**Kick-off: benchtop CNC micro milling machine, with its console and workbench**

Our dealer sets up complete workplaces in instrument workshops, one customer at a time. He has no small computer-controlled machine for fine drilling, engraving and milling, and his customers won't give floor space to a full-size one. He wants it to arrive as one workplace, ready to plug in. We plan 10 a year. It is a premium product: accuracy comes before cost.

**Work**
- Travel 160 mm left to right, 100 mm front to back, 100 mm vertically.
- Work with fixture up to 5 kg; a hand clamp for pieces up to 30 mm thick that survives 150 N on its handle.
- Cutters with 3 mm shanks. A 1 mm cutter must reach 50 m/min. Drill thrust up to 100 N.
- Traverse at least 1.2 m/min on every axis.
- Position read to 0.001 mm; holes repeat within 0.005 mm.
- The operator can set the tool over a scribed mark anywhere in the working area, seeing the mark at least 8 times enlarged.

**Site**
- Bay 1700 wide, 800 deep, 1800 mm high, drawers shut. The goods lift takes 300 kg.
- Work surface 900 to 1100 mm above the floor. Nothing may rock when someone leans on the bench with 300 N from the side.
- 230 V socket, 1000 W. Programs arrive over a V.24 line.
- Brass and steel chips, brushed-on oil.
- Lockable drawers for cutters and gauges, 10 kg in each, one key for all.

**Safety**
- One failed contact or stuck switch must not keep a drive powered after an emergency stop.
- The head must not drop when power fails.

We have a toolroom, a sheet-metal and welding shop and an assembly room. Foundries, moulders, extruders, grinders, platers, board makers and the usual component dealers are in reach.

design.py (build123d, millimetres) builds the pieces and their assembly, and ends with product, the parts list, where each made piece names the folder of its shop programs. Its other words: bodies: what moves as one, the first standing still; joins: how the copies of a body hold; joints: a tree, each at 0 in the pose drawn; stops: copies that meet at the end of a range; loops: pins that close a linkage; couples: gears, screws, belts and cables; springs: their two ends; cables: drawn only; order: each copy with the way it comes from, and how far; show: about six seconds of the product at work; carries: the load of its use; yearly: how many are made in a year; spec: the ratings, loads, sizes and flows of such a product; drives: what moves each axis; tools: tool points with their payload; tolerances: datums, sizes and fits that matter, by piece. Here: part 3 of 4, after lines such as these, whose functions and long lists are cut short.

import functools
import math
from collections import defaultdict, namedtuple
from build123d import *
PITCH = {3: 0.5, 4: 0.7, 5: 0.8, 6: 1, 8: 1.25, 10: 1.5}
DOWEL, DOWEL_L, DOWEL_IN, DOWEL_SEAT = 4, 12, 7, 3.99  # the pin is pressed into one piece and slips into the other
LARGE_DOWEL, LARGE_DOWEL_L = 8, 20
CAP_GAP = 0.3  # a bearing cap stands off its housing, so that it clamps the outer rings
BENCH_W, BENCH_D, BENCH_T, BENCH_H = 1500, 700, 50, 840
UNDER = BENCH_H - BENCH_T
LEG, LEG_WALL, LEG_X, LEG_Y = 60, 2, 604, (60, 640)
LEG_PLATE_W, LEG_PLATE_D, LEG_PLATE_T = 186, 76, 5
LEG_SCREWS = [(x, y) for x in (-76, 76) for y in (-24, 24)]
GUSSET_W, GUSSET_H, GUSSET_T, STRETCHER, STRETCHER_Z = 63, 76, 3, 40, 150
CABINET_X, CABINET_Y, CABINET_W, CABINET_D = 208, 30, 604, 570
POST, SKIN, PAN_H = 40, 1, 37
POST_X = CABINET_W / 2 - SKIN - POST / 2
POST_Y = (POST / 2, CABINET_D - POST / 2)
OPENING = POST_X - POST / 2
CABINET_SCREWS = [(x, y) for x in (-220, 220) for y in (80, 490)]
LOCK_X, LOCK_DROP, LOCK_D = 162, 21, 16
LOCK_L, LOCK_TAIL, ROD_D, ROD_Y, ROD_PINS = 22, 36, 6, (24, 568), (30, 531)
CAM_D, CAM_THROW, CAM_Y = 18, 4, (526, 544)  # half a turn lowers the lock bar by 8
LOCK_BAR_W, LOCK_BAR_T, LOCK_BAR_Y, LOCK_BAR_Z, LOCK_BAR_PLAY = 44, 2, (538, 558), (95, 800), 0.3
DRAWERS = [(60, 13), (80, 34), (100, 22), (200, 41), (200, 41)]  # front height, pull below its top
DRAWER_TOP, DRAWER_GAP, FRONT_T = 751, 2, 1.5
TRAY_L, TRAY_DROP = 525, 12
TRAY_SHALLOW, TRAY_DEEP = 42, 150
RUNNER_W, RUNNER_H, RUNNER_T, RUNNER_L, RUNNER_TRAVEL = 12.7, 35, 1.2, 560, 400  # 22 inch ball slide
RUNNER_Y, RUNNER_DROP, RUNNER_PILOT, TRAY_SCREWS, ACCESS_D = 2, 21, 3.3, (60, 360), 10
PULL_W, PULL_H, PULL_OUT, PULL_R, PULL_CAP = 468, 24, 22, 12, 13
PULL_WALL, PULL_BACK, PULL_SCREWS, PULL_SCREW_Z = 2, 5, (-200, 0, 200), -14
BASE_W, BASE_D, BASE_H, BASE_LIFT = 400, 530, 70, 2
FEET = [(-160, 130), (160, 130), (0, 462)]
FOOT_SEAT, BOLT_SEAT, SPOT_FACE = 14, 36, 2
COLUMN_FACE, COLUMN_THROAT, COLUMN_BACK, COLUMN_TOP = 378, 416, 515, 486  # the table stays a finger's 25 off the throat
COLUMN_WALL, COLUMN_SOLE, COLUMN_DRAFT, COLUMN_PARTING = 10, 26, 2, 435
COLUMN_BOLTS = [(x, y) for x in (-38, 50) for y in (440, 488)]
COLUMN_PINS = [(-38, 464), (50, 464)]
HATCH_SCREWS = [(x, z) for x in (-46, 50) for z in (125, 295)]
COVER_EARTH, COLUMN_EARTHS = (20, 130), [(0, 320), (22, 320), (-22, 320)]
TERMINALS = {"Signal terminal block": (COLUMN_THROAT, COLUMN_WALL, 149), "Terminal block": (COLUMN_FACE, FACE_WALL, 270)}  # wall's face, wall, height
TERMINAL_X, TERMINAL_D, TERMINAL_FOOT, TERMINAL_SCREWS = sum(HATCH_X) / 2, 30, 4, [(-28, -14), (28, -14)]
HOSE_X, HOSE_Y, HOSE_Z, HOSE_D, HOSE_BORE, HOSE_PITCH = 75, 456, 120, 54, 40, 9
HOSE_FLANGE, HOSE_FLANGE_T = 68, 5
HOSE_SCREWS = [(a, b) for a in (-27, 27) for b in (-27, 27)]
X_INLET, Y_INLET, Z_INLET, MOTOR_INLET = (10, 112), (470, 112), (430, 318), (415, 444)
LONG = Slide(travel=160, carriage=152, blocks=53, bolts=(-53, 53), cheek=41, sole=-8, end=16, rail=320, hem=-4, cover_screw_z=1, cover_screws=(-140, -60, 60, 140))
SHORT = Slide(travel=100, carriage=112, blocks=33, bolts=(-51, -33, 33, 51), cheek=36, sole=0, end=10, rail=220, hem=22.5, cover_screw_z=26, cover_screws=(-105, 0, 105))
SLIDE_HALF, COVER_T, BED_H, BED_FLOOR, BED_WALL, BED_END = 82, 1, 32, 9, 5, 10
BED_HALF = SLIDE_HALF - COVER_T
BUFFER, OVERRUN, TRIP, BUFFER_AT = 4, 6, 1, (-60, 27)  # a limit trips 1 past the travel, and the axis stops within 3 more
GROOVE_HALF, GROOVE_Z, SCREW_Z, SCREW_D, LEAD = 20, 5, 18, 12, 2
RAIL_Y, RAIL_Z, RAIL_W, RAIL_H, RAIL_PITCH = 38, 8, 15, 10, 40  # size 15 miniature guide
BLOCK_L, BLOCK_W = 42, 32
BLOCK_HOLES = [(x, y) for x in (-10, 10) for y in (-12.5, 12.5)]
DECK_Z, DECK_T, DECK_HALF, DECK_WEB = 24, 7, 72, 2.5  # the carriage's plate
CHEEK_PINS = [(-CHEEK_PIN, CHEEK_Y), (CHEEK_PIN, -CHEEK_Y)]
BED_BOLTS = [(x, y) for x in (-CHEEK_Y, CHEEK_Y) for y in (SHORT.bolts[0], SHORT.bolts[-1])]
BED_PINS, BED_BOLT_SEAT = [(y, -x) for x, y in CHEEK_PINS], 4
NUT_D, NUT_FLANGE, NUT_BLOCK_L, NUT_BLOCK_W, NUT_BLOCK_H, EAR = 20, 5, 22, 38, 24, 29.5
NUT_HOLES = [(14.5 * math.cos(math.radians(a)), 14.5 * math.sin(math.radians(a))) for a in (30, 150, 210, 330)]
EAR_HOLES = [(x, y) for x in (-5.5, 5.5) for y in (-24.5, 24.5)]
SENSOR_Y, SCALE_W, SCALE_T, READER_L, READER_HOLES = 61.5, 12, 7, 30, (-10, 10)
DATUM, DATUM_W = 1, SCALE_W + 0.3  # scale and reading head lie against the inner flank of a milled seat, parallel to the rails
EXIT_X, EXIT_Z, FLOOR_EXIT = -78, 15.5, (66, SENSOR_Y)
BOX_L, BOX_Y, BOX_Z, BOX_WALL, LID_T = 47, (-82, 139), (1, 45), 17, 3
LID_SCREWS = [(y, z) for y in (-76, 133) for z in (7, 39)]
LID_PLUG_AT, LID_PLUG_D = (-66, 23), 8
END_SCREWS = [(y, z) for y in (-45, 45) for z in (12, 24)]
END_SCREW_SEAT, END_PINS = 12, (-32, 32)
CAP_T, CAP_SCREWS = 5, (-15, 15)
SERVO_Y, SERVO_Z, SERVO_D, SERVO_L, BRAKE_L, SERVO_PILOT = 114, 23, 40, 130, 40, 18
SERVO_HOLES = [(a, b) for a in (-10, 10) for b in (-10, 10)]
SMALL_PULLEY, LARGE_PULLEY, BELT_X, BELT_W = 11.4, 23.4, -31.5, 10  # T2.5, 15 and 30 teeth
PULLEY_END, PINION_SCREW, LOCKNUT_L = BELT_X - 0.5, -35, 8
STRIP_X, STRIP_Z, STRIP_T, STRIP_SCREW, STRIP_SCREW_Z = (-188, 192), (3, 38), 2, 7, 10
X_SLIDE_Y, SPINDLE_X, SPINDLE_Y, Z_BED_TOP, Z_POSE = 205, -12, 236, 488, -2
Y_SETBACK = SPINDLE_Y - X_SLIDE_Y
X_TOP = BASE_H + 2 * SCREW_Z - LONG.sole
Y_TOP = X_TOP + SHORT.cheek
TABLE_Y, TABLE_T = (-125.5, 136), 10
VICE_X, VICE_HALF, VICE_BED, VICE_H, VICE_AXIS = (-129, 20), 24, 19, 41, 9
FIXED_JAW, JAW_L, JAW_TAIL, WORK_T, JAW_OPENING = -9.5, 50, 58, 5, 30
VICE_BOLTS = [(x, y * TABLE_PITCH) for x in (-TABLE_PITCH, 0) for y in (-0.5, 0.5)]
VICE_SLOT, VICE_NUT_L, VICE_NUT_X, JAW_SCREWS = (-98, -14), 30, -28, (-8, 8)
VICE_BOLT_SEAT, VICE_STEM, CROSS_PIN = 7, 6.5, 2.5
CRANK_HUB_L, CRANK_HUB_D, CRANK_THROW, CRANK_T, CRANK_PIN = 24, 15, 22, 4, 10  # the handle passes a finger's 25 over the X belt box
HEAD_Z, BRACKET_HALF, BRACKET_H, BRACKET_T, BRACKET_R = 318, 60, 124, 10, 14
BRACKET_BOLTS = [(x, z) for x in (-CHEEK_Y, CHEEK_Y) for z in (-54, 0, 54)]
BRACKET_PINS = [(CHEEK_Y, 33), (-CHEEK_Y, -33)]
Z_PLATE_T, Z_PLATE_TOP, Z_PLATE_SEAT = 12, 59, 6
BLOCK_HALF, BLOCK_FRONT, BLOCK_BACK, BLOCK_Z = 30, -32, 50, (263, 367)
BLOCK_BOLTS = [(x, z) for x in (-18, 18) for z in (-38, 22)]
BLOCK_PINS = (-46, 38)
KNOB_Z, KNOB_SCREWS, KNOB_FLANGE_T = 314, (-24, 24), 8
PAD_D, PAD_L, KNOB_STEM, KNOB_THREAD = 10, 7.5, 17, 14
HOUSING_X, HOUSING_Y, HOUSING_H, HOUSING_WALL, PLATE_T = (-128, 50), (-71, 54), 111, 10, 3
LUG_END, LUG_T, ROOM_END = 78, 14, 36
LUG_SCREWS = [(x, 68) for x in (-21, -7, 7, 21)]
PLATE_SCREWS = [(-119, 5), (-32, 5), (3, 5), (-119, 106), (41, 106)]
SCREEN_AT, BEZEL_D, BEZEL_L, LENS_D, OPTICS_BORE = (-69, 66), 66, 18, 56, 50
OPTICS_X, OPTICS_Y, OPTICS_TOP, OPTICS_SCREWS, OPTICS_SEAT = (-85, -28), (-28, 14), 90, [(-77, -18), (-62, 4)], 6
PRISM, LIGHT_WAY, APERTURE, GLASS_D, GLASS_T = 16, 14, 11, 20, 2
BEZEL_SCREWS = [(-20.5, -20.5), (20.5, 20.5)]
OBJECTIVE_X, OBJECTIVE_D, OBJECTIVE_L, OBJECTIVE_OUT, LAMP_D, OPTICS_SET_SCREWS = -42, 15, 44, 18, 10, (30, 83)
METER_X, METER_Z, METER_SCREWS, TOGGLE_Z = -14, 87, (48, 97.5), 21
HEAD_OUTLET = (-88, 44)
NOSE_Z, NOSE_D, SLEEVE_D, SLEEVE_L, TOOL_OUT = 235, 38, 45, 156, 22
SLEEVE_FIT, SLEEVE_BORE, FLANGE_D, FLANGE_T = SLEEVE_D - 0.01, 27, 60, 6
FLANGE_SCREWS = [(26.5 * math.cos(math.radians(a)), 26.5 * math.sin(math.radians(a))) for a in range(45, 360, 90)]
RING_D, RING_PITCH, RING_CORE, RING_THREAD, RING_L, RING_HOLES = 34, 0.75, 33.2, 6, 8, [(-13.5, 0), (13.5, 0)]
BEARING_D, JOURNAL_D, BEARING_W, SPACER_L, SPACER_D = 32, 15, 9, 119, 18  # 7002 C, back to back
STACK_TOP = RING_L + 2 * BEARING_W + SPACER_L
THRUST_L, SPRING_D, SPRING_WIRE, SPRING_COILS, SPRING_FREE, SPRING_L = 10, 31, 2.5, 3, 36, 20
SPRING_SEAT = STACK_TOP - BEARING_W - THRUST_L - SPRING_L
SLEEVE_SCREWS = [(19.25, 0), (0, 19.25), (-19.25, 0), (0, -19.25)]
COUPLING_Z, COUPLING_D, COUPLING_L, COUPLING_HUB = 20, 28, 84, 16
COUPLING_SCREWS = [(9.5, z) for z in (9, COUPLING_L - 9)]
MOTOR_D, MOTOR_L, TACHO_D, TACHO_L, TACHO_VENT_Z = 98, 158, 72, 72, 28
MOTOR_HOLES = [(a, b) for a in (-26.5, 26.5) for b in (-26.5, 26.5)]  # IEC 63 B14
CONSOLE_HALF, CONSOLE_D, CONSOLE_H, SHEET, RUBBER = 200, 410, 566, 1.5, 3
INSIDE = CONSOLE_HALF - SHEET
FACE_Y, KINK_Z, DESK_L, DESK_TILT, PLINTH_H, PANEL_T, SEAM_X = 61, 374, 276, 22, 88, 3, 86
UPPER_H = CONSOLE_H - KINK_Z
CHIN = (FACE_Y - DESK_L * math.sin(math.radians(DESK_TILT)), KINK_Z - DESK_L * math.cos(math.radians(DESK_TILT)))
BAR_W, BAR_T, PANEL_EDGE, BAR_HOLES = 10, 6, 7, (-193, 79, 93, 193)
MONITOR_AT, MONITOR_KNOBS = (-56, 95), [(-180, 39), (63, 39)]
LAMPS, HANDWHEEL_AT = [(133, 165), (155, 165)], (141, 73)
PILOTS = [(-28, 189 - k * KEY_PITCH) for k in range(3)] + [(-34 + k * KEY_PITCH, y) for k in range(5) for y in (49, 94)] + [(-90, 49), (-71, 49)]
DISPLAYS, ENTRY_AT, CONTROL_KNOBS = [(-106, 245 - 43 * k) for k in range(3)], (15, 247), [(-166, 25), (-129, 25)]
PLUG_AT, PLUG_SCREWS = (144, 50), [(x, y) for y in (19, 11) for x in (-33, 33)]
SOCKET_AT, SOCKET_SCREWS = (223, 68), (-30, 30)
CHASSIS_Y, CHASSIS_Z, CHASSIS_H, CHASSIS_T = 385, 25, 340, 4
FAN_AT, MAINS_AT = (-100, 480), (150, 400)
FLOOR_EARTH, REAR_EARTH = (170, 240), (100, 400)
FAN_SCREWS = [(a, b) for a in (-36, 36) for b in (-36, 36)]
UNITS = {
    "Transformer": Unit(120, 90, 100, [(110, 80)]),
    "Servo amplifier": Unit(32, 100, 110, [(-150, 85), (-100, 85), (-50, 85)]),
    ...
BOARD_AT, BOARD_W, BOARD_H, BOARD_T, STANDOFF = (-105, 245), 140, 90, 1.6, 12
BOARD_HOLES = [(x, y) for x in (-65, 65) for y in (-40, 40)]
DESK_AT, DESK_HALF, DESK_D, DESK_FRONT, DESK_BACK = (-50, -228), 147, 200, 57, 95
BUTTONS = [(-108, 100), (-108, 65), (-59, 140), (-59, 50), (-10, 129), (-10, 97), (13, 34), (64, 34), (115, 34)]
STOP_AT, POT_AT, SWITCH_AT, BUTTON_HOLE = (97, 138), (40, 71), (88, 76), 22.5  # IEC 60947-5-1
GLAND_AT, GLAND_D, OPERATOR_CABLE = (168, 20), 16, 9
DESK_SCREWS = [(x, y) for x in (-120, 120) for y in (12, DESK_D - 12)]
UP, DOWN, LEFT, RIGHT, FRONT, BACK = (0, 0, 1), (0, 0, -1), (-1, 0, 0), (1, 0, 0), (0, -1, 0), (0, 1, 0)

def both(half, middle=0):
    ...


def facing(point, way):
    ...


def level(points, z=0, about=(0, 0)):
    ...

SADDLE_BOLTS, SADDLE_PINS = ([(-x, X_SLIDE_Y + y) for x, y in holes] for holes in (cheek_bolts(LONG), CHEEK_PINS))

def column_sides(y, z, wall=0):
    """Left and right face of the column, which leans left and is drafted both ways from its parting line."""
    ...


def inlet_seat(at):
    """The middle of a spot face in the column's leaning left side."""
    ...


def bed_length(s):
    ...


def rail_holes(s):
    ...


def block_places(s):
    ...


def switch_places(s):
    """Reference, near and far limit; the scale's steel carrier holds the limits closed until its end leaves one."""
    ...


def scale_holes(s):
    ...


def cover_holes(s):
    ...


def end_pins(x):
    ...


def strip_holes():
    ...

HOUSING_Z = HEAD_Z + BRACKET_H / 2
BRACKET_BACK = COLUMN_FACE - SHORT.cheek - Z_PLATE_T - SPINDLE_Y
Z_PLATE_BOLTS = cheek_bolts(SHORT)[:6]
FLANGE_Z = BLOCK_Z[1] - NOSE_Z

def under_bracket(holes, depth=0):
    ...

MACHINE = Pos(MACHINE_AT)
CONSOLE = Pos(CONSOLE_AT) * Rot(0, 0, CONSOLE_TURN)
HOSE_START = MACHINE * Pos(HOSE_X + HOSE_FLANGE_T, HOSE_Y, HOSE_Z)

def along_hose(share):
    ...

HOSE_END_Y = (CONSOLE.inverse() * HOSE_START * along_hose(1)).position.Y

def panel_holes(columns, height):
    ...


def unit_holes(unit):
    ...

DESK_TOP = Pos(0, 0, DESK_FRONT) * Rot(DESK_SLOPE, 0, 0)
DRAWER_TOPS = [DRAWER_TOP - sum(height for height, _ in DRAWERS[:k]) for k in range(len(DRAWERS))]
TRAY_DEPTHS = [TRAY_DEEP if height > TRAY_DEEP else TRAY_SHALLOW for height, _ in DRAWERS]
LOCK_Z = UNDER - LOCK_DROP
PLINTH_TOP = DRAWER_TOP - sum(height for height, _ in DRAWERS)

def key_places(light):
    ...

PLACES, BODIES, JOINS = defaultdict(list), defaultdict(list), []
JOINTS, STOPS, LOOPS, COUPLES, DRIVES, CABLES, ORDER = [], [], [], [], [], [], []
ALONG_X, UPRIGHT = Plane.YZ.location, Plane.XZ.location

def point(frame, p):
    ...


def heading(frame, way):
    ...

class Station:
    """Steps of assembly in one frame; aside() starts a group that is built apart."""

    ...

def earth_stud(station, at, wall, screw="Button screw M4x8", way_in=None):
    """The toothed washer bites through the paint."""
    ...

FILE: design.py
def build_lock(cabinet):
    cabinet.put("Lock bar", Pos(LOCK_X, 0, 0), UP, UNDER, "lock bar")
    lock = cabinet.at(Pos(LOCK_X, 0, LOCK_Z) * UPRIGHT)
    cam = lock.put("Lock cam", body="lock")
    lock.by_way_of((0, 0, 30), (0, -100, 0), (0, 0, CABINET_D))
    lock.put("Lock nut M16", Pos(0, 0, -SHEET) * Rot(180, 0, 0))
    lock.by_way_of((0, 0, -30), (0, -100, 0), (0, 0, 200))
    barrel = lock.aside(body="lock")
    cylinder = barrel.step([barrel.copy("Cabinet lock", body="frame"), barrel.copy("Lock plug")])
    rod = barrel.put("Lock rod", Pos(), DOWN, 20)
    barrel.screws("Spring pin 2.5x14", [(0, -7, -ROD_PINS[0])], BACK, join=("press", rod))
    lock.take("lock", barrel, UP, 600)
    lock.screws("Spring pin 2.5x14", [(0, 9, -ROD_PINS[1])], FRONT, body="lock", join=("press", cam))
    lock.by_way_of((0, -100, 0), (0, 0, CABINET_D))
    lock.joint("lock", "hinge", "lock", (0, 0, 0), DOWN, range=[0, 180], holds_by=cylinder)
    yoke = (LOCK_X, LOCK_BAR_Y[0] + LOCK_BAR_T / 2, LOCK_Z + CAM_THROW)
    cabinet.joint("lock bar", "slide", "lock bar", yoke, DOWN)
    LOOPS.append({"between": ["lock bar", "lock"], "type": "slot", "at": point(cabinet.frame, yoke), "axis": list(BACK), "along": list(RIGHT)})


def build_drawers(cabinet):
    for k in range(len(DRAWERS), 0, -1):
        (height, drop), top, depth, name = DRAWERS[k - 1], DRAWER_TOPS[k - 1], TRAY_DEPTHS[k - 1], f"drawer {k}"
        drawer = cabinet.aside(Pos(0, 0, top), name)
        tray = drawer.put("Deep tray" if depth == TRAY_DEEP else "Shallow tray", Pos(0, 0, -TRAY_DROP))
        front = drawer.put(f"Drawer front {height}", Pos(0, FRONT_T, 0) * UPRIGHT, FRONT, 30, join=("weld", tray))
        drawer.put("Lock catch", Pos(LOCK_X, 0, -TRAY_DROP - depth), DOWN, 30, join=("weld", tray))
        pull = drawer.put("Drawer pull", Pos(0, 0, -drop), FRONT, 30)
        drawer.screws("Button screw M3x6", [(x, FRONT_T, PULL_SCREW_Z - drop) for x in PULL_SCREWS], BACK)
        drawer.by_way_of((0, 60, 0), (0, 0, 100))
        for side in (-1, 1):
            drawer.put("Pull cap", Pos(side * (PULL_W + PULL_CAP) / 2, 0, -drop), FRONT, 30, join=("glue", pull, front))
        drawer.put("Label strip", Pos(), FRONT, 30, join=("glue", front))
        for turn in (0, 180):
            wall = drawer.at(Pos(0, 0, -TRAY_DROP - RUNNER_DROP) * Rot(0, turn, 0) * Pos(-OPENING, 0, 0))
            runner = wall.step([wall.copy("Runner", body="frame"), wall.copy("Runner rail")], LEFT, 30)
            wall.screws("Button screw M4x8", [(RUNNER_W + SKIN, y, 0) for y in TRAY_SCREWS], RIGHT)
            drawer.by_way_of((-60 if turn else 60, 0, 0), (0, 0, 100))
        cabinet.take(name, drawer, FRONT, 600)
        for side in (-1, 1):
            for y in POST_Y:  # with the drawer drawn out, the front screw goes through the hole in its side
                cabinet.screws("Pan screw 4.2x9.5", [(side * (OPENING - RUNNER_T), y, top - TRAY_DROP - RUNNER_DROP)], (-side, 0, 0))
                cabinet.by_way_of((-side * 60, 0, 0), (0, 0, RUNNER_DROP + 4), (0, -y - 100, 0), (0, 0, BENCH_H + 60 - top))
                ORDER[-1]["aside"] = {copy: [0, -RUNNER_TRAVEL, 0] for copy in BODIES[name]}
        cabinet.joint(name, "slide", name, (0, 0, top - TRAY_DROP - RUNNER_DROP), FRONT, range=[0, RUNNER_TRAVEL])
        STOPS.extend({"joint": name, "at": at, "between": runner[::-1]} for at in (0, RUNNER_TRAVEL))


def build_bench():
    shop = Station(Pos())
    cabinet = shop.at(Pos(CABINET_X, CABINET_Y, 0))
    posts = [cabinet.copy("Cabinet post", Pos(x, y, 0) * Rot(0, 0, 180 * (x > 0))) for x in both(POST_X) for y in POST_Y]
    plinth = cabinet.put("Cabinet plinth", Pos(0, 0, PLINTH_TOP), join=("weld", *posts))
    cabinet.step(posts, UP, 150)
    roof = cabinet.put("Cabinet top", Pos(0, 0, UNDER), UP, 60, join=("weld", *posts))
    for side, pair in ((-1, posts[:2]), (1, posts[2:])):
        cabinet.put("Cabinet side", Pos(side * (CABINET_W - SKIN) / 2 - SKIN / 2, 0, 0) * ALONG_X, (side, 0, 0), 30, join=("weld", *pair))
    cabinet.put("Cabinet back", Pos(0, CABINET_D + SKIN, 0) * UPRIGHT, BACK, 30, join=("weld", posts[1], posts[3]))
    build_lock(cabinet)
    for side, x in zip(("left", "right"), both(LEG_X)):
        trestle = shop.aside(Pos(x, 0, 0))
        stretcher = trestle.put("Stretcher", Pos(0, LEG_Y[1] - LEG / 2, STRETCHER_Z) * UPRIGHT)
        for y, way in zip(LEG_Y, (FRONT, BACK)):
            leg = trestle.put("Leg", Pos(0, y, LEG_PLATE_T), way, 30, join=("weld", stretcher))
            trestle.put("Foot plate", Pos(0, y, 0), DOWN, 30, join=("weld", leg))
            plate = trestle.put("Leg plate", Pos(0, y, UNDER - LEG_PLATE_T), UP, 30, join=("weld", leg))
            for turn, out in ((0, RIGHT), (180, LEFT)):
                trestle.put("Gusset", Pos(0, y, UNDER - LEG_PLATE_T) * Rot(0, 0, turn) * Pos(LEG / 2, 0, 0) * UPRIGHT, out, 90, join=("weld", leg, plate))
        if side == "left":
            shop.put("Bench top", Pos(0, 0, UNDER), UP, 60)
            cabinet.screws("Pan screw 5.5x25", level(CABINET_SCREWS, UNDER - SHEET), DOWN)
            cabinet.by_way_of((0, 0, -100), (0, -CABINET_D, 0))
        shop.take(f"{side} trestle", trestle, (x / LEG_X, 0, 0), 300)
        shop.screws("Wood screw 6x35", [p for y in LEG_Y for p in level(LEG_SCREWS, UNDER - LEG_PLATE_T, (x, y))], DOWN)
    build_drawers(cabinet)


# Each slide's drive: x from the belt housing along the bed, on the body that carries the bed
CROSS_TABLE = Station(MACHINE).aside()
Drive = namedtuple("Drive", "slide station carriage pose")
SLIDES = {
    "x": Drive(LONG, CROSS_TABLE.at(Pos(-bed_length(LONG) / 2, X_SLIDE_Y, BASE_H), "x slide"), "frame", 0),
    "y": Drive(SHORT, CROSS_TABLE.at(Plane((0, SPINDLE_Y - bed_length(SHORT) / 2, X_TOP), BACK, UP).location, "table"), "x slide", -Y_SETBACK),
    "z": Drive(SHORT, Station(MACHINE * Plane((SPINDLE_X, COLUMN_FACE, Z_BED_TOP), DOWN, FRONT).location), "head", Z_POSE),
}
HEAD = Station(MACHINE * Pos(SPINDLE_X, SPINDLE_Y, 0), "head")


def bed_station(axis):
    s, drive, _, _ = SLIDES[axis]
    return drive.at(Pos(bed_length(s) / 2, 0, SCREW_Z) * Rot(0, 180 * (axis != "z"), 0) * Pos(0, 0, -SCREW_Z))


def build_frame():
    frame = Station(MACHINE).aside()
    base = frame.put("Base")
    frame.locators("8x20", level(COLUMN_PINS, BASE_H - LARGE_DOWEL_L / 2), UP, base)
    column = frame.put("Column", Pos(), UP, 30)
    frame.screws("Cap screw M10x45", level(COLUMN_BOLTS, BOLT_SEAT + SPOT_FACE), DOWN, 100)
    frame.put("Grommet 20x11", facing((X_INLET[0], COLUMN_THROAT, X_INLET[1]), FRONT), FRONT, 30, join=("press", column))
    motor_inlet = column_sides(*MOTOR_INLET)[1], *MOTOR_INLET
    for piece, at, side in (("Grommet 20x11", inlet_seat(Y_INLET), LEFT), ("Grommet 20x9", inlet_seat(Z_INLET), LEFT), ("Grommet 10x6", motor_inlet, RIGHT)):
        frame.put(piece, facing(at, side), side, 40, join=("press", column))
    for at in COLUMN_EARTHS:
        earth_stud(frame.at(Pos(0, COLUMN_BACK, 0) * UPRIGHT), at, COLUMN_WALL, "Button screw M4x16", [(0, 0, 12), (0, -60, 0), (0, 0, -80)])
    for name, (face, wall, z) in TERMINALS.items():  # their sockets look at the hatch
        block = frame.at(Plane((TERMINAL_X, face + wall, z), LEFT, BACK).location)
        block.put(name, Pos(), UP, 160)
        block.screws("Cap screw M4x12", level(TERMINAL_SCREWS, TERMINAL_FOOT), UP, 160)
    CROSS_TABLE.put("Table", Pos(0, SPINDLE_Y, Y_TOP), body="table")  # the cross table is built on the table's back
    build_slide("y", "Cap screw M5x12", "Table-1")
    build_slide("x", "Cap screw M5x20")
    frame.take("cross table", CROSS_TABLE, UP, 30)
    frame.screws("Cap screw M5x35", level(SADDLE_BOLTS, BOLT_SEAT + SPOT_FACE), DOWN, 100)
    frame.screws("Machine foot", level(FEET), DOWN)
    Station(MACHINE).take("machine frame", frame, UP, 50)
    JOINS.extend([f"Machine foot-{k + 1}", "Bench top-1", "rests"] for k in range(len(FEET)))

def build_screw_drive(axis):
    s, bed, carriage, pose = SLIDES[axis]
    length, prefix, screw_body = bed_length(s), "X " if s is LONG else "", f"{axis} screw"
    drive = bed.aside()
    drive.put("Z belt housing" if axis == "z" else "Belt housing")
    line = drive.at(Pos(CAP_GAP, 0, SCREW_Z) * ALONG_X)
    for z in (-14, -7):
        line.bearing("708", Pos(0, 0, z), UP, 30, screw_body, bed.body)
    line.put("Bearing cap", Pos(), UP, 20)
    line.screws("Cap screw M3x12", [(x, 0, CAP_T) for x in CAP_SCREWS], UP)
    spindle, nut_at = line.aside(), length / 2 + pose - NUT_BLOCK_L / 2 - CAP_GAP
    screw, nut = spindle.step([spindle.copy(f"{prefix}ball screw".capitalize(), Pos(), screw_body), spindle.copy(f"{prefix}ball nut".capitalize(), Pos(0, 0, nut_at), carriage)])
    spindle.put("Nut block", Pos(0, 0, nut_at + NUT_BLOCK_L / 2) * Rot(0, 0, 180 * (axis != "z")) * ALONG_X.inverse(), UP, length, carriage)
    spindle.screws("Cap screw M4x12", level(NUT_HOLES, nut_at - NUT_FLANGE), DOWN, body=carriage)
    line.take(f"{axis} ball screw", spindle, UP, 60)
    line.put("Key 2x2x8", Pos(0, 3.8, -27), BACK, 3, screw_body, join=("press", screw))
    wheel = line.put("Screw pulley", Pos(), DOWN, 50, screw_body)
    line.put("Screw locknut", Pos(0, 0, PULLEY_END - LOCKNUT_L), DOWN, 30, screw_body)
    inner, _ = line.bearing("626", Pos(0, 0, length), UP, 20, screw_body, bed.body)
    JOINS.append([inner, screw, "press"])
    drive.put(f"{prefix}end plate".capitalize(), Pos(length, 0, 0), RIGHT, 20)
    bed.take(f"{axis} drive", drive, UP if axis == "z" else DOWN, 70)
    fixed, moves, way = (bed, carriage, LEFT) if axis == "z" else (bed.at(body=carriage), bed.body, RIGHT)
    fixed.joint(axis, "slide", moves, (length / 2, 0, SCREW_Z), way, range=list(both(s.travel / 2, pose)))
    bed.joint(screw_body, "hinge", screw_body, (0, 0, SCREW_Z), RIGHT)
    COUPLES.append({"follows": screw_body, "drive": axis, "ratio": 360 / LEAD, "between": [screw, nut], "unit": True})
    return wheel


def build_servo(axis, wheel):
    bed, hand = SLIDES[axis].station, -1 if axis == "z" else 1
    screw_body, rotor_body = f"{axis} screw", f"{axis} rotor"
    servo = bed.aside(Pos(0, hand * SERVO_Y, SERVO_Z) * ALONG_X)
    motor = servo.step([servo.copy("Brake servo" if axis == "z" else "Servo"), servo.copy("Brake servo rotor" if axis == "z" else "Servo rotor", body=rotor_body)])
    pinion = servo.put("Servo pulley", Pos(), DOWN, 30, rotor_body)
    servo.screws("Set screw M3x4", [(0, 6.5, PINION_SCREW)], BACK, body=rotor_body)
    bed.take(f"{axis} servo", servo, RIGHT, 50)
    for piece, x in (("Washer M3", -BOX_WALL), ("Cap screw M3x25", -BOX_WALL - 0.5)):
        bed.screws(piece, [(x, hand * SERVO_Y + a, SERVO_Z + b) for a, b in SERVO_HOLES], LEFT)
    lean = math.degrees(math.atan2(SERVO_Z - SCREW_Z, hand * SERVO_Y))
    belt = bed.put("Timing belt", Pos(BELT_X, 0, SCREW_Z) * ALONG_X * Rot(0, 0, lean))
    bed.steps[-1]["in_place"] = "wound"  # an endless belt, slipped over the pulleys
    outside = bed.at(Pos(-BOX_L - LID_T, 0, sum(BOX_Z) / 2) * Rot(180 * (hand < 0), 0, 0) * Pos(0, 0, -sum(BOX_Z) / 2))
    lid = outside.put("Belt lid", Pos(0, sum(BOX_Y) / 2, sum(BOX_Z) / 2) * ALONG_X, LEFT, 20)
    outside.screws("Black screw M3x8", [(0, y, z) for y, z in LID_SCREWS], LEFT)
    outside.screws("Blanking plug", [(0, *LID_PLUG_AT)], LEFT, join=("press", lid))
    bed.joint(rotor_body, "hinge", rotor_body, (0, hand * SERVO_Y, SERVO_Z), RIGHT)
    COUPLES.append({"follows": rotor_body, "drive": screw_body, "ratio": 2, "between": [pinion, wheel], "belt": belt})
    # 0.18 Nm through 2 : 1 and a 2 mm lead at 85 % give 960 N, rated at 900 N with 3.2 A; the amplifier is limited to 2 A continuous, and to 6 A for the peak
    DRIVES.append({"joint": axis, "by": motor, "rated": 560, "peak": 1800, "speed": 25 if axis == "z" else 33, "brake": axis == "z"})


def build_slide(axis, bolt, under=None):
    """under: the copy that takes the pins for the bed's sole; a carriage comes with its pins pressed in."""
    s, drive, carried, pose = SLIDES[axis]
    length, prefix, bed = bed_length(s), "X " if s is LONG else "", bed_station(axis)
    pose *= 1 if axis == "z" else -1
    sole = bed.at(Pos(-Y_SETBACK * (axis == "y"), 0, 0))
    if under:
        sole.locators("4x12", level(BED_PINS, s.sole - DOWEL_IN), UP, under)
    tub = bed.put(f"{axis.upper()} bed", Pos(), UP, 30)
    sole.screws(bolt, level(BED_BOLTS, BED_BOLT_SEAT), UP)
    parked, along = {}, both(s.blocks, pose)
    for y in both(RAIL_Y):
        blocks = [bed.copy(f"{prefix}guide block".capitalize(), Pos(x, y, RAIL_Z), carried) for x in along]
        bed.step([bed.copy(f"{prefix}guide rail".capitalize(), Pos(0, y, RAIL_Z)), *blocks], UP, 50)
        parked.update({block: heading(bed.frame, ((k + 0.5) * (BLOCK_L + 0.5) - s.rail / 2 - x, 0, 0)) for k, (block, x) in enumerate(zip(blocks, along))})
    for covered in (False, True):
        holes = [x for x in rail_holes(s) if any(abs(x - block) < BLOCK_L / 2 + 3 for block in along) == covered]
        bed.screws("Cap screw M3x12", [(x, y, RAIL_Z + RAIL_H - 4.5) for x in holes for y in both(RAIL_Y)], UP)
    bed.steps[-1]["aside"] = parked
    bed.step([bed.copy("Reading head", Pos(0, SENSOR_Y, BED_FLOOR))] + [bed.copy("Proximity switch", Pos(x, SENSOR_Y, BED_FLOOR) * Rot(0, 0, 180 * (x > 0))) for x in switch_places(s)], UP, 50)
    bed.screws("Cap screw M3x12", [(x, SENSOR_Y, BED_FLOOR + 5) for x in switch_places(s) + READER_HOLES], UP)
    for x, way in zip(both(length / 2 - BED_END), (RIGHT, LEFT)):
        bed.put("Buffer", facing((x, *BUFFER_AT), way), UP, 30, join=("glue", tub))
    if axis != "z":
        bed.put("Grommet 12x9", facing((EXIT_X, BED_HALF, EXIT_Z), BACK), BACK, 20, join=("press", tub))
    wheel = build_screw_drive(axis)
    carriage = bed.at(Pos(pose, 0, 0), carried)
    group = carriage.aside()
    deck = group.put("Saddle" if s is LONG else "Carriage")
    group.locators("4x12", level(CHEEK_PINS, s.cheek - DOWEL_IN), UP, deck)  # pressed into the bare piece, so that no force goes through the guides
    group.put(f"{prefix}glass scale".capitalize(), Pos(0, SENSOR_Y, DECK_Z + DATUM), DOWN, 20)
    group.screws("Cap screw M3x6", level(scale_holes(s), DECK_Z + DATUM + DECK_WEB), UP)
    carriage.take(f"{axis} carriage", group, UP, 50)
    carriage.screws("Cap screw M3x6", [p for block in block_places(s) for p in level(BLOCK_HOLES, DECK_Z + DECK_WEB, block)], UP)
    carriage.screws("Cap screw M4x12", level(EAR_HOLES, DECK_Z + DECK_T - 4), UP)
    # the pins bring each bearing housing back to where it was aligned
    for screw, head, pin, way in (("Cap screw M5x20", -END_SCREW_SEAT, DOWEL_IN, LEFT), ("Cap screw M5x12", length + 4, length - DOWEL_IN, RIGHT)):
        drive.screws("Dowel 4x12", end_pins(pin), way, join=("press", tub))
        drive.screws(screw, [(head, y, z) for y, z in END_SCREWS], way)
    bed.put(f"{prefix}top cover".capitalize(), Pos(0, 0, BED_H), UP, 20)
    bed.screws("Button screw M3x6", level(cover_holes(s), BED_H + COVER_T), UP)
    for turn in (0, 180):
        side = bed.at(Rot(0, 0, turn))
        side.put(f"{prefix}side cover".capitalize(), Pos(), BACK, 30)
        if s is LONG and turn:
            front = drive.at(Pos(length / 2, -SLIDE_HALF, 0) * UPRIGHT)
            front.put("Front strip", Pos(), UP, 20)
            front.screws("Button screw M3x8", level(strip_holes(), STRIP_T), UP)
        else:
            side.screws("Button screw M3x6", [(x, SLIDE_HALF, s.cover_screw_z) for x in s.cover_screws], BACK, 30)
    build_servo(axis, wheel)


def build_vice():
    table, place = Station(MACHINE, "table"), Pos(0, SPINDLE_Y, Y_TOP + TABLE_T)
    vice, face = table.aside(place), FIXED_JAW - WORK_T
    body = vice.put("Vice body")
    nut = vice.put("Vice nut", Pos(face + VICE_NUT_X, 0, 0), DOWN, 30, "jaw")
    line = vice.at(Plane((VICE_X[1], 0, VICE_AXIS), UP, LEFT).location, "crank")
    screw = line.put("Vice screw", Pos(), DOWN, 180)
    hub_at = VICE_X[1] - VICE_X[0] + 0.2
    crank = line.aside(Pos(0, 0, hub_at))
    hub = crank.put("Crank hub")
    arm = crank.put("Crank arm", Pos(0, 0, CRANK_HUB_L), UP, 10, join=("solder", hub))  # silver solder
    pin = crank.put("Crank pin", Pos(CRANK_THROW, 0, CRANK_HUB_L), UP, 10, join=("solder", arm))
    crank.put("Crank handle", Pos(CRANK_THROW, 0, CRANK_HUB_L + 17), UP, 40, join=("press", pin))
    line.take("crank", crank, UP, 30)
    line.screws("Spring pin 2.5x14", [(0, -7, hub_at + CRANK_PIN)], BACK, join=("press", hub))
    table.take("vice", vice, UP, 30)
    fitted = table.at(place)
    fitted.screws("Cap screw M5x16", level(VICE_BOLTS, VICE_BOLT_SEAT), UP)
    fitted.put("Vice jaw", Pos(face, 0, VICE_BED), UP, 30, "jaw")
    fitted.screws("Cap screw M4x12", [(face + VICE_NUT_X + x, 0, VICE_BED + 7) for x in JAW_SCREWS], UP, body="jaw")
    fitted.put("Workpiece", Pos(face + WORK_T / 2, 0, VICE_BED), UP, 30, join=("rests", body))  # the jaws clamp it
    fitted.joint("crank", "hinge", "crank", (0, 0, VICE_AXIS), RIGHT, range=[0, JAW_OPENING / PITCH[8] * 360])  # from the workpiece outward; the thread locks itself
    fitted.joint("jaw", "slide", "jaw", (face, 0, VICE_BED), LEFT)
    COUPLES.append({"follows": "jaw", "drive": "crank", "ratio": PITCH[8] / 360, "between": [nut, screw]})


def build_head():
    carriage = bed_station("z").at(Pos(Z_POSE, 0, SHORT.cheek), "head")
    pinned = carriage.aside()
    plate = pinned.put("Z plate")
    pinned.screws("Dowel 4x12", under_bracket(BRACKET_PINS, DOWEL_IN), UP, join=("press", plate))
    carriage.take("z plate", pinned, UP, 30)
    carriage.screws("Cap screw M5x16", level(Z_PLATE_BOLTS, Z_PLATE_SEAT), UP)
    middle = HEAD.at(Pos(0, 0, HEAD_Z))
    arm = middle.aside()
    block = arm.put("Spindle block")
    arm.locators("8x20", [(0, BLOCK_BACK - LARGE_DOWEL_L / 2, z) for z in BLOCK_PINS], BACK, block)
    arm.put("Head bracket", Pos(), BACK, 20)
    arm.screws("Cap screw M8x30", [(x, BLOCK_BACK + 16, z) for x, z in BLOCK_BOLTS], BACK, 90)
    middle.take("head bracket", arm, FRONT, 30)
    middle.screws("Cap screw M5x12", [(x, BRACKET_BACK - 4, z) for x, z in BRACKET_BOLTS], FRONT)

    nose = HEAD.at(Pos(0, 0, NOSE_Z))
    core = nose.aside(body="spindle")
    shaft = core.put("Spindle shaft")
    core.bearing("7002", Pos(0, 0, RING_L), UP, 200, "spindle", "head")
    core.put("Inner spacer", Pos(0, 0, RING_L + BEARING_W), UP, 200)
    cartridge = nose.aside()
    cartridge.put("Spindle sleeve")
    cartridge.take("spindle shaft", core, DOWN, 200)
    cartridge.put("Nose ring", Pos(), DOWN, 30)
    cartridge.put("Preload spring", Pos(0, 0, SPRING_SEAT), UP, 90)
    cartridge.put("Outer spacer", Pos(0, 0, SPRING_SEAT + SPRING_L), UP, 70)
    cartridge.bearing("7002", Pos(0, 0, STACK_TOP - BEARING_W), UP, 60, "spindle", "head")
    cartridge.put("Spindle locknut", Pos(0, 0, STACK_TOP), UP, 60, "spindle")
    cartridge.put("Spindle cap", Pos(0, 0, SLEEVE_L), UP, 50)
    cartridge.screws("Cap screw M3x12", level(SLEEVE_SCREWS, SLEEVE_L + 4), UP)
    chuck = nose.aside(body="spindle")
    collet = chuck.put("Collet")
    chuck.put("Collet nut", Pos(), DOWN, 20)
    chuck.put("End mill", Pos(), DOWN, 40, join=("clamp", collet))  # the nut closes the collet in its taper, with no screw across a slit
    cartridge.take("collet", chuck, DOWN, 30)
    nose.take("spindle cartridge", cartridge, UP, 190)
    nose.screws("Cap screw M4x16", level(FLANGE_SCREWS, FLANGE_Z + FLANGE_T), UP)

    clamp, pad = HEAD.at(Pos(0, BLOCK_FRONT, KNOB_Z) * UPRIGHT), SLEEVE_FIT / 2 + BLOCK_FRONT
    clamp.put("Clamp pad", Pos(0, 0, pad), UP, 20)
    clamp.put("Clamp flange", Pos(), UP, 20)
    clamp.screws("Cap screw M4x16", [(x, 0, KNOB_FLANGE_T) for x in KNOB_SCREWS], UP)
    knob = clamp.aside(Pos(0, 0, pad + PAD_L))
    stem = knob.put("Clamp screw")
    knob.put("Clamp knob", Pos(0, 0, KNOB_STEM - 5), DOWN, 50, join=("press", stem))
    clamp.take("sleeve clamp", knob, UP, 30)

    floor = HEAD.at(Pos(0, 0, HOUSING_Z))
    box = floor.aside()
    box.put("Head housing")
    motor = box.at(Pos(0, 0, HOUSING_H))
    tacho = [motor.copy("Tachogenerator", Pos(0, 0, MOTOR_L)), motor.copy("Tacho screw", facing((0, 4 - TACHO_D / 2, MOTOR_L + TACHO_VENT_Z), FRONT))]
    drive = motor.step([motor.copy("Spindle motor"), motor.copy("Spindle motor rotor", body="spindle"), *tacho], UP, 40)
    box.screws("Cap screw M5x16", level(MOTOR_HOLES, HOUSING_H - HOUSING_WALL), DOWN, 130)
    optics, (screen_x, screen_z) = box.aside(), SCREEN_AT
    tube = optics.put("Optics body")
    optics.put("Prism", Pos((screen_x + OBJECTIVE_X) / 2, 0, screen_z - PRISM / 2), BACK, 40, join=("glue", tube))
    optics.put("Ground glass", facing((screen_x, OPTICS_Y[0], screen_z), BACK), FRONT, 20, join=("glue", tube))
    optics.put("Lamp", Pos(OBJECTIVE_X, 0, OPTICS_TOP), UP, 40)
    box.take("optics", optics, FRONT, 120)
    box.screws("Cap screw M4x16", level(OPTICS_SCREWS, HOUSING_WALL - OPTICS_SEAT), DOWN)
    box.step([box.copy(part, Pos(OBJECTIVE_X, 0, HOUSING_WALL)) for part in ("Objective", "Objective lens")], DOWN, 70)
    box.screws("Set screw M4x16", [(OBJECTIVE_X, -d / 2 - 16, z) for d, z in zip((OBJECTIVE_D - 0.02, LAMP_D), OPTICS_SET_SCREWS)], FRONT, 80)
    floor.put("Coupling", Pos(0, 0, COUPLING_Z), UP, 30, "spindle", join=("clamp", shaft, drive[1]))
    floor.take("head housing", box, UP, 120)
    floor.screws("Cap screw M6x25", level(LUG_SCREWS, LUG_T), UP)
    floor.screws("Cap screw M3x12", [(x, -5, COUPLING_Z + z) for x, z in COUPLING_SCREWS], FRONT, 90, "spindle")

    front = floor.at(Pos(0, HOUSING_Y[0], 0) * UPRIGHT)
    panel = front.aside()
    panel.put("Head plate")
    screen = panel.at(Pos(*SCREEN_AT, 0))
    bezel = screen.put("Bezel", Pos(0, 0, PLATE_T), UP, 20)
    screen.screws("Button screw M3x8", level(BEZEL_SCREWS), DOWN)
    screen.put("Screen lens", Pos(0, 0, PLATE_T + BEZEL_L - 4), UP, 20, join=("glue", bezel))
    panel.put("Speed meter", Pos(METER_X, 0, 0), DOWN, 50)
    panel.screws("Button screw M3x8", [(METER_X, z, PLATE_T) for z in METER_SCREWS], UP)
    panel.put("Toggle switch", Pos(METER_X, TOGGLE_Z, 0), DOWN, 40)
    panel.put("Panel nut M6", Pos(METER_X, TOGGLE_Z, PLATE_T), UP, 20)
    front.take("head plate", panel, UP, 60)
    front.screws("Button screw M3x8", level(PLATE_SCREWS[:3], PLATE_T), UP)
    front.screws("Black screw M3x8", level(PLATE_SCREWS[3:], PLATE_T), UP)

    HEAD.joint("spindle", "hinge", "spindle", (0, 0, NOSE_Z), DOWN)
    DRIVES.append({"joint": "spindle", "by": drive[:2], "rated": 0.13, "peak": 0.3, "speed": 20000 * 6})


UPPER = Pos(0, FACE_Y, KINK_Z) * UPRIGHT
LOWER = Pos(0, *CHIN) * Rot(90 - DESK_TILT, 0, 0)
CHASSIS = Pos(0, CHASSIS_Y + CHASSIS_T, CHASSIS_Z) * UPRIGHT
REAR = Pos(0, CONSOLE_D + SHEET, RUBBER) * UPRIGHT
PLINTH = Pos(PLUG_AT[0], 0, PLUG_AT[1]) * UPRIGHT


def build_console():
    console = Station(CONSOLE).aside()
    floor = console.put("Console floor")
    sides = [console.put(f"Console {name}", Pos(x, 0, 0) * ALONG_X, way, 20, join=("weld", floor)) for name, x, way in (("left", -CONSOLE_HALF, LEFT), ("right", INSIDE, RIGHT))]
    for face, height, back in ((UPPER, UPPER_H, 0), (LOWER, DESK_L, 0), (CHASSIS, CHASSIS_H, CHASSIS_T), (REAR, CONSOLE_H - RUBBER, SHEET)):
        for _, y in panel_holes([0], height):
            console.at(face * Pos(0, y, back) * Rot(180 * bool(back), 0, 0)).put("Panel rail", Pos(), UP, 40, join=("weld", *sides))
    console.put("Console roof", Pos(0, 0, CONSOLE_H - SHEET), UP, 20, join=("weld", *sides))
    feet = console.screws("Rubber foot", [(x, y, RUBBER) for x in both(170) for y in (30, 340)], DOWN, join=("glue", floor))
    console.screws("Clinch nut M4", [(-INSIDE, HOSE_END_Y + a, HOSE_Z + b) for a, b in HOSE_SCREWS], RIGHT, join=("press", sides[0]))
    plinth = console.at(PLINTH)
    plinth.put("Panel socket")
    plinth.by_way_of((0, 0, -100), (0, 100, 0), (0, 0, -CONSOLE_D))
    plinth.screws("Button screw M3x6", level(PLUG_SCREWS[:2]), UP)
    plinth.screws("Black screw M3x8", level(PLUG_SCREWS[2:]), UP)
    earth_stud(console.at(Pos(0, 0, RUBBER)), FLOOR_EARTH, SHEET)
    right = console.at(Pos(CONSOLE_HALF, *SOCKET_AT) * ALONG_X)
    right.put("Data socket", Pos(), UP, 20)
    right.screws("Button screw M4x8", [(x, 0, -SHEET) for x in SOCKET_SCREWS], DOWN)

    chassis = console.at(CHASSIS)
    plate = chassis.aside(Pos(0, 0, CHASSIS_T))
    sheet = plate.put("Mounting plate", Pos(0, 0, -CHASSIS_T))
    plate.screws("Standoff M3x12", level(BOARD_HOLES, -CHASSIS_T, BOARD_AT), UP, join=("press", sheet))
    plate.put("Stop board", Pos(*BOARD_AT, STANDOFF - CHASSIS_T), UP, 20)
    plate.screws("Button screw M3x6", level(BOARD_HOLES, STANDOFF - CHASSIS_T + BOARD_T, BOARD_AT), UP)
    for name, unit in UNITS.items():
        plate.step([plate.copy(name, Pos(*at, 0)) for at in unit.places], UP, 130)
        plate.screws("Button screw M4x8", [p for at in unit.places for p in level(unit_holes(unit), 2, at)], UP, 130)
    chassis.take("mounting plate", plate, DOWN, 160)
    chassis.screws("Button screw M4x8", level(panel_holes(BAR_HOLES[::3], CHASSIS_H)), DOWN)

    upper, lower = console.at(UPPER), console.at(LOWER)
    upper.step([upper.copy("Monitor"), upper.copy("Picture tube", Pos(*MONITOR_AT, -8)), *[upper.copy("Monitor knob", Pos(p)) for p in level(MONITOR_KNOBS, PANEL_T)]], UP, 280)
    fittings = (("Light key", key_places(light=True), PANEL_T), ("Pilot light", PILOTS, PANEL_T), ("Control knob", CONTROL_KNOBS, PANEL_T), ("Axis display", DISPLAYS, 1), ("Entry display", [ENTRY_AT], 1))
    lower.step([lower.copy("Control"), *[lower.copy(piece, Pos(p)) for piece, places, z in fittings for p in level(places, z)]], UP, 180)
    lamps = upper.aside()
    lamps.put("Lamp panel")
    lamps.screws("Signal lamp", level(LAMPS, PANEL_T), UP)
    lamps.screws("Locknut M8", level(LAMPS), DOWN)
    upper.take("lamp panel", lamps, UP, 50)
    dial = lower.aside()
    dial.put("Handwheel panel")
    dial.step([dial.copy("Handwheel encoder", Pos(*HANDWHEEL_AT, PANEL_T)), dial.copy("Handwheel", Pos(*HANDWHEEL_AT, PANEL_T), "handwheel")], UP, 50)
    dial.screws("Ring nut M22", [(*HANDWHEEL_AT, 0)], DOWN)
    lower.take("handwheel panel", dial, UP, 60)
    lower.joint("handwheel", "hinge", "handwheel", (*HANDWHEEL_AT, 0), UP)
    upper.screws("Button screw M4x8", level(panel_holes(BAR_HOLES, UPPER_H), PANEL_T), UP)
    lower.screws("Button screw M4x8", level(panel_holes(BAR_HOLES, DESK_L), PANEL_T), UP, 12)

    run = Station(HOSE_START)
    conduit = run.aside()
    hose = conduit.put("Hose")
    ends = [Pos(-HOSE_FLANGE_T, 0, 0) * ALONG_X, along_hose(1) * Rot(0, 0, 180) * Pos(-HOSE_FLANGE_T, 0, 0) * ALONG_X]
    for end in ends:
        conduit.at(end).put("Hose flange", Pos(), DOWN, 20, join=("clamp", hose))
    run.take("hose", conduit, RIGHT, 50)
    placed = Station(CONSOLE)
    placed.take("console", console, RIGHT, 50)
    JOINS.extend([foot, "Bench top-1", "rests"] for foot in feet)
    for flange in map(run.at, ends):
        for a, b in HOSE_SCREWS:
            flange.screws("Button screw M4x12", [(a, b, HOSE_FLANGE_T)], UP)
            flange.by_way_of((0, 0, 40), (3 * a, 0, 0), (0, 700, 0))

    rear = placed.at(REAR)
    door = rear.aside()
    back = door.put("Rear panel")
    door.screws("Clinch nut M3", [(x, MAINS_AT[1], SHEET) for x in both(20, MAINS_AT[0])], UP, join=("press", back))
    earth_stud(door, REAR_EARTH, SHEET)
    door.put("Fan", Pos(*FAN_AT, SHEET), UP, 20)
    door.screws("Button screw M4x8", level(FAN_SCREWS, 0, FAN_AT), DOWN)
    door.put("Mains inlet", Pos(*MAINS_AT, 0) * Rot(0, 180, 0), DOWN, 50)
    door.screws("Button screw M3x8", [(x, MAINS_AT[1], -3) for x in both(20, MAINS_AT[0])], DOWN)
    rear.take("rear panel", door, DOWN, 60)
    rear.screws("Button screw M4x8", level(panel_holes(BAR_HOLES, CONSOLE_H - RUBBER)), DOWN)

    hatch = Station(MACHINE * Pos(0, COLUMN_BACK + 2, 0) * UPRIGHT)
    cover = hatch.aside()
    cover.put("Column cover")
    earth_stud(cover, COVER_EARTH, 2)
    hatch.take("column cover", cover, DOWN, 50)
    hatch.screws("Button screw M4x8", level(HATCH_SCREWS), DOWN)


def build_operator_box():
    placed = Station(CONSOLE * Pos(*DESK_AT, 0))
    box = placed.aside()
    cover = box.put("Operator cover")
    box.screws("Clinch nut M3", level(DESK_SCREWS, RUBBER + 2 * SHEET), UP, join=("press", cover))
    box.by_way_of((0, 0, 10), (2 * DESK_HALF, 0, 0))
    top = box.at(DESK_TOP)
    for p in level(BUTTONS):
        top.step([top.copy("Push button", Pos(p)), top.copy("Button cap", Pos(p))], UP, 60)
    top.step([top.copy("Emergency stop", Pos(*STOP_AT, 0)), top.copy("Mushroom cap", Pos(*STOP_AT, 0))], UP, 60)
    top.screws("Ring nut M22", level(BUTTONS + [STOP_AT], -SHEET), DOWN, 36)
    top.put("Toggle switch", Pos(*SWITCH_AT, -SHEET), DOWN, 40)
    top.step([top.copy("Potentiometer", Pos(*POT_AT, -SHEET)), top.copy("Potentiometer shaft", Pos(*POT_AT, -SHEET), "speed knob")], DOWN, 40)
    top.screws("Panel nut M6", level([POT_AT, SWITCH_AT]), UP)
    top.put("Speed knob", Pos(*POT_AT, 0), UP, 40, "speed knob")
    top.screws("Set screw M3x4", [(POT_AT[0], POT_AT[1] + 6, 13)], BACK, 30, "speed knob")
    top.joint("speed knob", "hinge", "speed knob", (*POT_AT, 0), UP, range=[-135, 135])
    under = box.aside()
    tray = under.put("Operator tray")
    under.screws("Cable gland", [(DESK_HALF, *GLAND_AT)], RIGHT)
    under.screws("Gland nut", [(DESK_HALF - SHEET, *GLAND_AT)], LEFT)
    feet = under.screws("Rubber foot", [(x, y, RUBBER) for x in both(125) for y in (36, DESK_D - 36)], DOWN, join=("glue", tray))
    box.steps.append({"group": "operator tray", "steps": under.steps})
    box.step(["@operator tray"], DOWN, 110)
    box.screws("Button screw M3x6", level(DESK_SCREWS, RUBBER), DOWN)
    placed.take("operator box", box, FRONT, 300)
    JOINS.extend([foot, "Bench top-1", "rests"] for foot in feet)
    plinth = Station(CONSOLE * PLINTH)
    plinth.step([plinth.copy("Plug"), plinth.copy("Plug sleeve", facing((30, 0, 18), RIGHT)), plinth.copy("Plug button", Pos(0, 0, 26))], UP, 40)


build_bench()
build_frame()
build_vice()
build_slide("z", "Cap screw M5x16", "Column-1")
build_head()
build_console()
build_operator_box()

# Supply rails
#   230 V, 6.3 A, from the fused inlet: control, monitor, 24 V supply, and through two contactors in series the transformer and the spindle controller
#   48 V, 10 A, from the transformer: three servo amplifiers, each limited to 2 A continuous and 6 A peak
#   180 V, 5 A, from the spindle controller through the second contactor: the spindle motor
#   24 V, 2.5 A, from the power supply through the stop board's fuse: stop chain, contactors, Z brake, switches, fan and lamps
#   5 V from the control: reading heads and handwheel
# Each servo with its tacho and brake, the spindle motor, the lamp and the meter has its own lead to the column's upper terminal block;
# each reading head and switch has one to the screened lower block. Both are plugged through the hatch, whose cover carries only its earth wire.
# From there three servo cables run through the hose to the amplifiers, the spindle cable to the second contactor, three scale cables to the control,
# and one multicore (switches, brake, lamp) to the stop board.
# The inlet, the console, its rear panel and the column each have an earth wire to a terminal of their own on the earth bar.
# The head is earthed by a core of the spindle motor's cable, which goes on from the terminal block to a stud of its own in the column.
# Either contact of the emergency stop (operator cable) cuts both contactors' coils directly. It and the limit switches also drop two force-guided relays in series,
# which inhibit the amplifiers within 10 ms and close the Z brake; the second contactor's break contacts lay the braking resistor across the spindle motor.
# The start button works only on being let go, and only through both relays' break contacts and both contactors' mirror contacts. The brake opens only while the Z amplifier reports that it holds torque.
# One push button bridges the limit switches, to drive off a limit.

EARTH_WIRE = "green and yellow plastic"
SERVO_LEAD = 5  # two 0.5 mm2 cores, and 0.14 mm2 pairs for tacho and brake


def lead(d, *stretches, finish="black rubber"):
    CABLES.append({"d": d, "finish": finish, "through": [stop for stretch in stretches for stop in stretch]})


def leaving(stops):
    return [[body, at, [-v for v in way]] for body, at, way in stops[::-1]]


def terminal(name, x, z, slope=0):
    face, wall, height = TERMINALS[name]
    x, y, z = TERMINAL_X + x, face + wall + TERMINAL_D, height + z
    return Station(MACHINE).via(((x, y + 22, z + 14 * slope), (0, -0.4, -slope)), ((x, y, z), FRONT))


def column_earth(k):
    (x, z), y = COLUMN_EARTHS[k], COLUMN_BACK - COLUMN_WALL
    return Station(MACHINE).via(((x + 4.5, y - 22, z), BACK), ((x + 4.5, y - 1.5, z), BACK))

def wire_machine():
    frame = Station(MACHINE)
    signal, power = (functools.partial(terminal, name) for name in TERMINALS)
    left_inlet = lambda at, a, b: frame.via(((-84, at[0] + a, at[1] + b), RIGHT), ((-56, at[0] + a, at[1] + b), RIGHT))

    def x_loop(a, b):
        x, z = X_INLET[0] + a, X_INLET[1] + b
        return frame.via(((150 + a, 345, 78 + b), BACK), ((95, 378 + a, 78 + b), LEFT), ((45, 382 + a, 96 + b), (-1, 0.2, 0.6)), ((x, COLUMN_THROAT - 6, z), BACK), ((x, COLUMN_THROAT + 46, z), BACK))

    def y_loop(a, b):
        return frame.via(((a - 185, 405, 82 + b), BACK), ((a - 135, 462, 96 + b), (1, 0.5, 0.4))) + left_inlet(Y_INLET, -a, b)

    for axis, (s, drive, _, _) in SLIDES.items():
        bed = bed_station(axis)
        way = 1 if axis == "z" else -1
        for k, x in enumerate(sorted((*switch_places(s), 0))):
            a, b = (3.3 * f(math.radians(60 * k - 90)) for f in (math.cos, math.sin))
            u, v, lane = 3 * (k // 2) - 1.5, 3 * (k % 2) - 1.5, BED_FLOOR + 2 + 3 * k
            inside = bed.via(((x, SENSOR_Y + (4 if x else SCALE_W / 2), BED_FLOOR + 4), (way, 1, 0)), ((x + 12 * way, 72, lane), (way, 0, 0)))
            if axis == "z":
                x, y, layer = FLOOR_EXIT[0] + u + 1, FLOOR_EXIT[1] + v - 1, BED_FLOOR + 5 + u  # two by two, the leads pass under the moving scale
                inside += bed.via(((x - 30, 72, lane), RIGHT)) * (k < 2)
                inside += bed.via(((x - 16, 70 + v, layer), (1, -0.4, 0)), ((x - 8, y + 5, layer), (8, -5, 0)), ((x, y, layer - 10), DOWN), ((x, y, -20), DOWN))
                lead(3, inside, frame.via(((46 + v, 445 + u, 255), (0, 0.6, -1))), signal(6 * k + 6, 16, 1))
                continue
            inside += bed.via(((EXIT_X + 11, 72, lane), LEFT)) * bool(k)
            inside += bed.via(((EXIT_X + u + 1, BED_HALF - BED_WALL, EXIT_Z + v), (-0.4, 1, 0)), ((EXIT_X + u, BED_HALF + 4, EXIT_Z + v), BACK))
            if axis == "x":
                lead(3, inside, bed.via(((EXIT_X - 32, 106 - a, 26 - b), LEFT)), x_loop(a, b), signal(6 * k + 2, -12, -1))
            else:
                lead(3, inside, bed.via(((EXIT_X - 22, 112 - a, 26 - b), (-1, 1.5, 0.7))), y_loop(a, b), signal(6 * k - 22, -12, -1))
        if axis == "x":
            servo = drive.via(((SERVO_L + 26, SERVO_Y, SERVO_Z), RIGHT), ((SERVO_L + 150, SERVO_Y - 2, 9), RIGHT))
            lead(SERVO_LEAD, servo, x_loop(-2.5, 0), frame.via(((0, 497, 150), UP)), power(-6, -12, -1))
        elif axis == "y":
            servo = drive.via(((SERVO_L + 26, SERVO_Y, SERVO_Z), RIGHT), ((SERVO_L + 90, SERVO_Y + 8, SERVO_Z - 12), (1, 0.6, -0.4)))
            lead(SERVO_LEAD, servo, y_loop(-2.5, 0), frame.via(((-36, 484, 150), UP)), power(-16, -12, -1))
        else:
            servo = drive.via(((SERVO_L + BRAKE_L + 26, -SERVO_Y, SERVO_Z), RIGHT))
            loop = frame.via(((-120, 370, 268), (0.5, 1, 0)), ((-110, 385, 292), (0.2, 0.2, 1)), ((-102, 408, 316), (0.3, 1, 0.1)))
            lead(SERVO_LEAD, servo, loop, left_inlet(Z_INLET, 0, -1.8), power(-28, 14, 1), finish="grey rubber")

    strap = frame.via(((COVER_EARTH[0] + 4.5, COLUMN_BACK - 1.5, COVER_EARTH[1]), FRONT), ((36, COLUMN_BACK - 16, 160), UP), ((40, COLUMN_BACK - 40, 250), UP))
    lead(3, strap, column_earth(1), finish=EARTH_WIRE)
    lead(3, leaving(power(12, 14, 1)), column_earth(2), finish=EARTH_WIRE)

    motor, box = HEAD.at(Pos(0, 0, HOUSING_Z + HOUSING_H)), HEAD.at(Pos(0, 0, HOUSING_Z))
    lead(5, motor.via(((0, -40, MOTOR_L + 14), FRONT), ((20, -60, 168), (1, 0, -0.4)), ((66, -60, 130), (0.6, 0, -1)), ((78, -56, 92), DOWN), ((66, -56, 62), (-0.5, 0, -1))))
    loop = frame.via(((56, 285, 412), BACK), ((76, 335, 445), (0.2, 1, 0.2)), ((77, 392, MOTOR_INLET[1] + 2), BACK), ((68, *MOTOR_INLET), LEFT), ((46, *MOTOR_INLET), LEFT), ((22, 440, 390), DOWN)) + power(20, 14, 1)
    lead(6, motor.via(((68, -56, 55), RIGHT), ((108, -48, 28), (0.5, 0.3, -1)), ((108, -31, -9), (-0.4, 0.6, -1)), ((78, 9, -29), (-0.5, 1, -0.7))), loop)
    lead(3, box.via(((OBJECTIVE_X, -6, OPTICS_TOP + 2), FRONT), ((OBJECTIVE_X, -30, OPTICS_TOP + 3), FRONT), ((-32, -46, 72), DOWN), ((-24, -46, 42), DOWN), ((-16, -44, 27), (0.3, -0.3, -1)), ((METER_X, -57, TOGGLE_Z), FRONT)))
    for k, start in enumerate(((METER_X, -57, TOGGLE_Z + 3), (METER_X, -61, 62))):
        x, z = HEAD_OUTLET[0], HEAD_OUTLET[1] + 3 * k - 1.5
        inside = box.via((start, BACK), ((-40, -38, z), LEFT), ((-82, -38, z), LEFT), ((-100, -6, z), BACK), ((x, 32, z), BACK), ((x, 60, z), BACK))
        lead(3, inside, frame.via(((-106 - 3 * k, 314, 480), BACK), ((-104 - 3 * k, 327, 420), DOWN), ((-100, 345, 372 + 3 * k), (0, 1, -0.7)), ((-100, 405, 335 + 3 * k), (0, 1, -0.7))), left_inlet(Z_INLET, 3 * k - 1.5, 2), power(6 * k - 18, 14, 1))
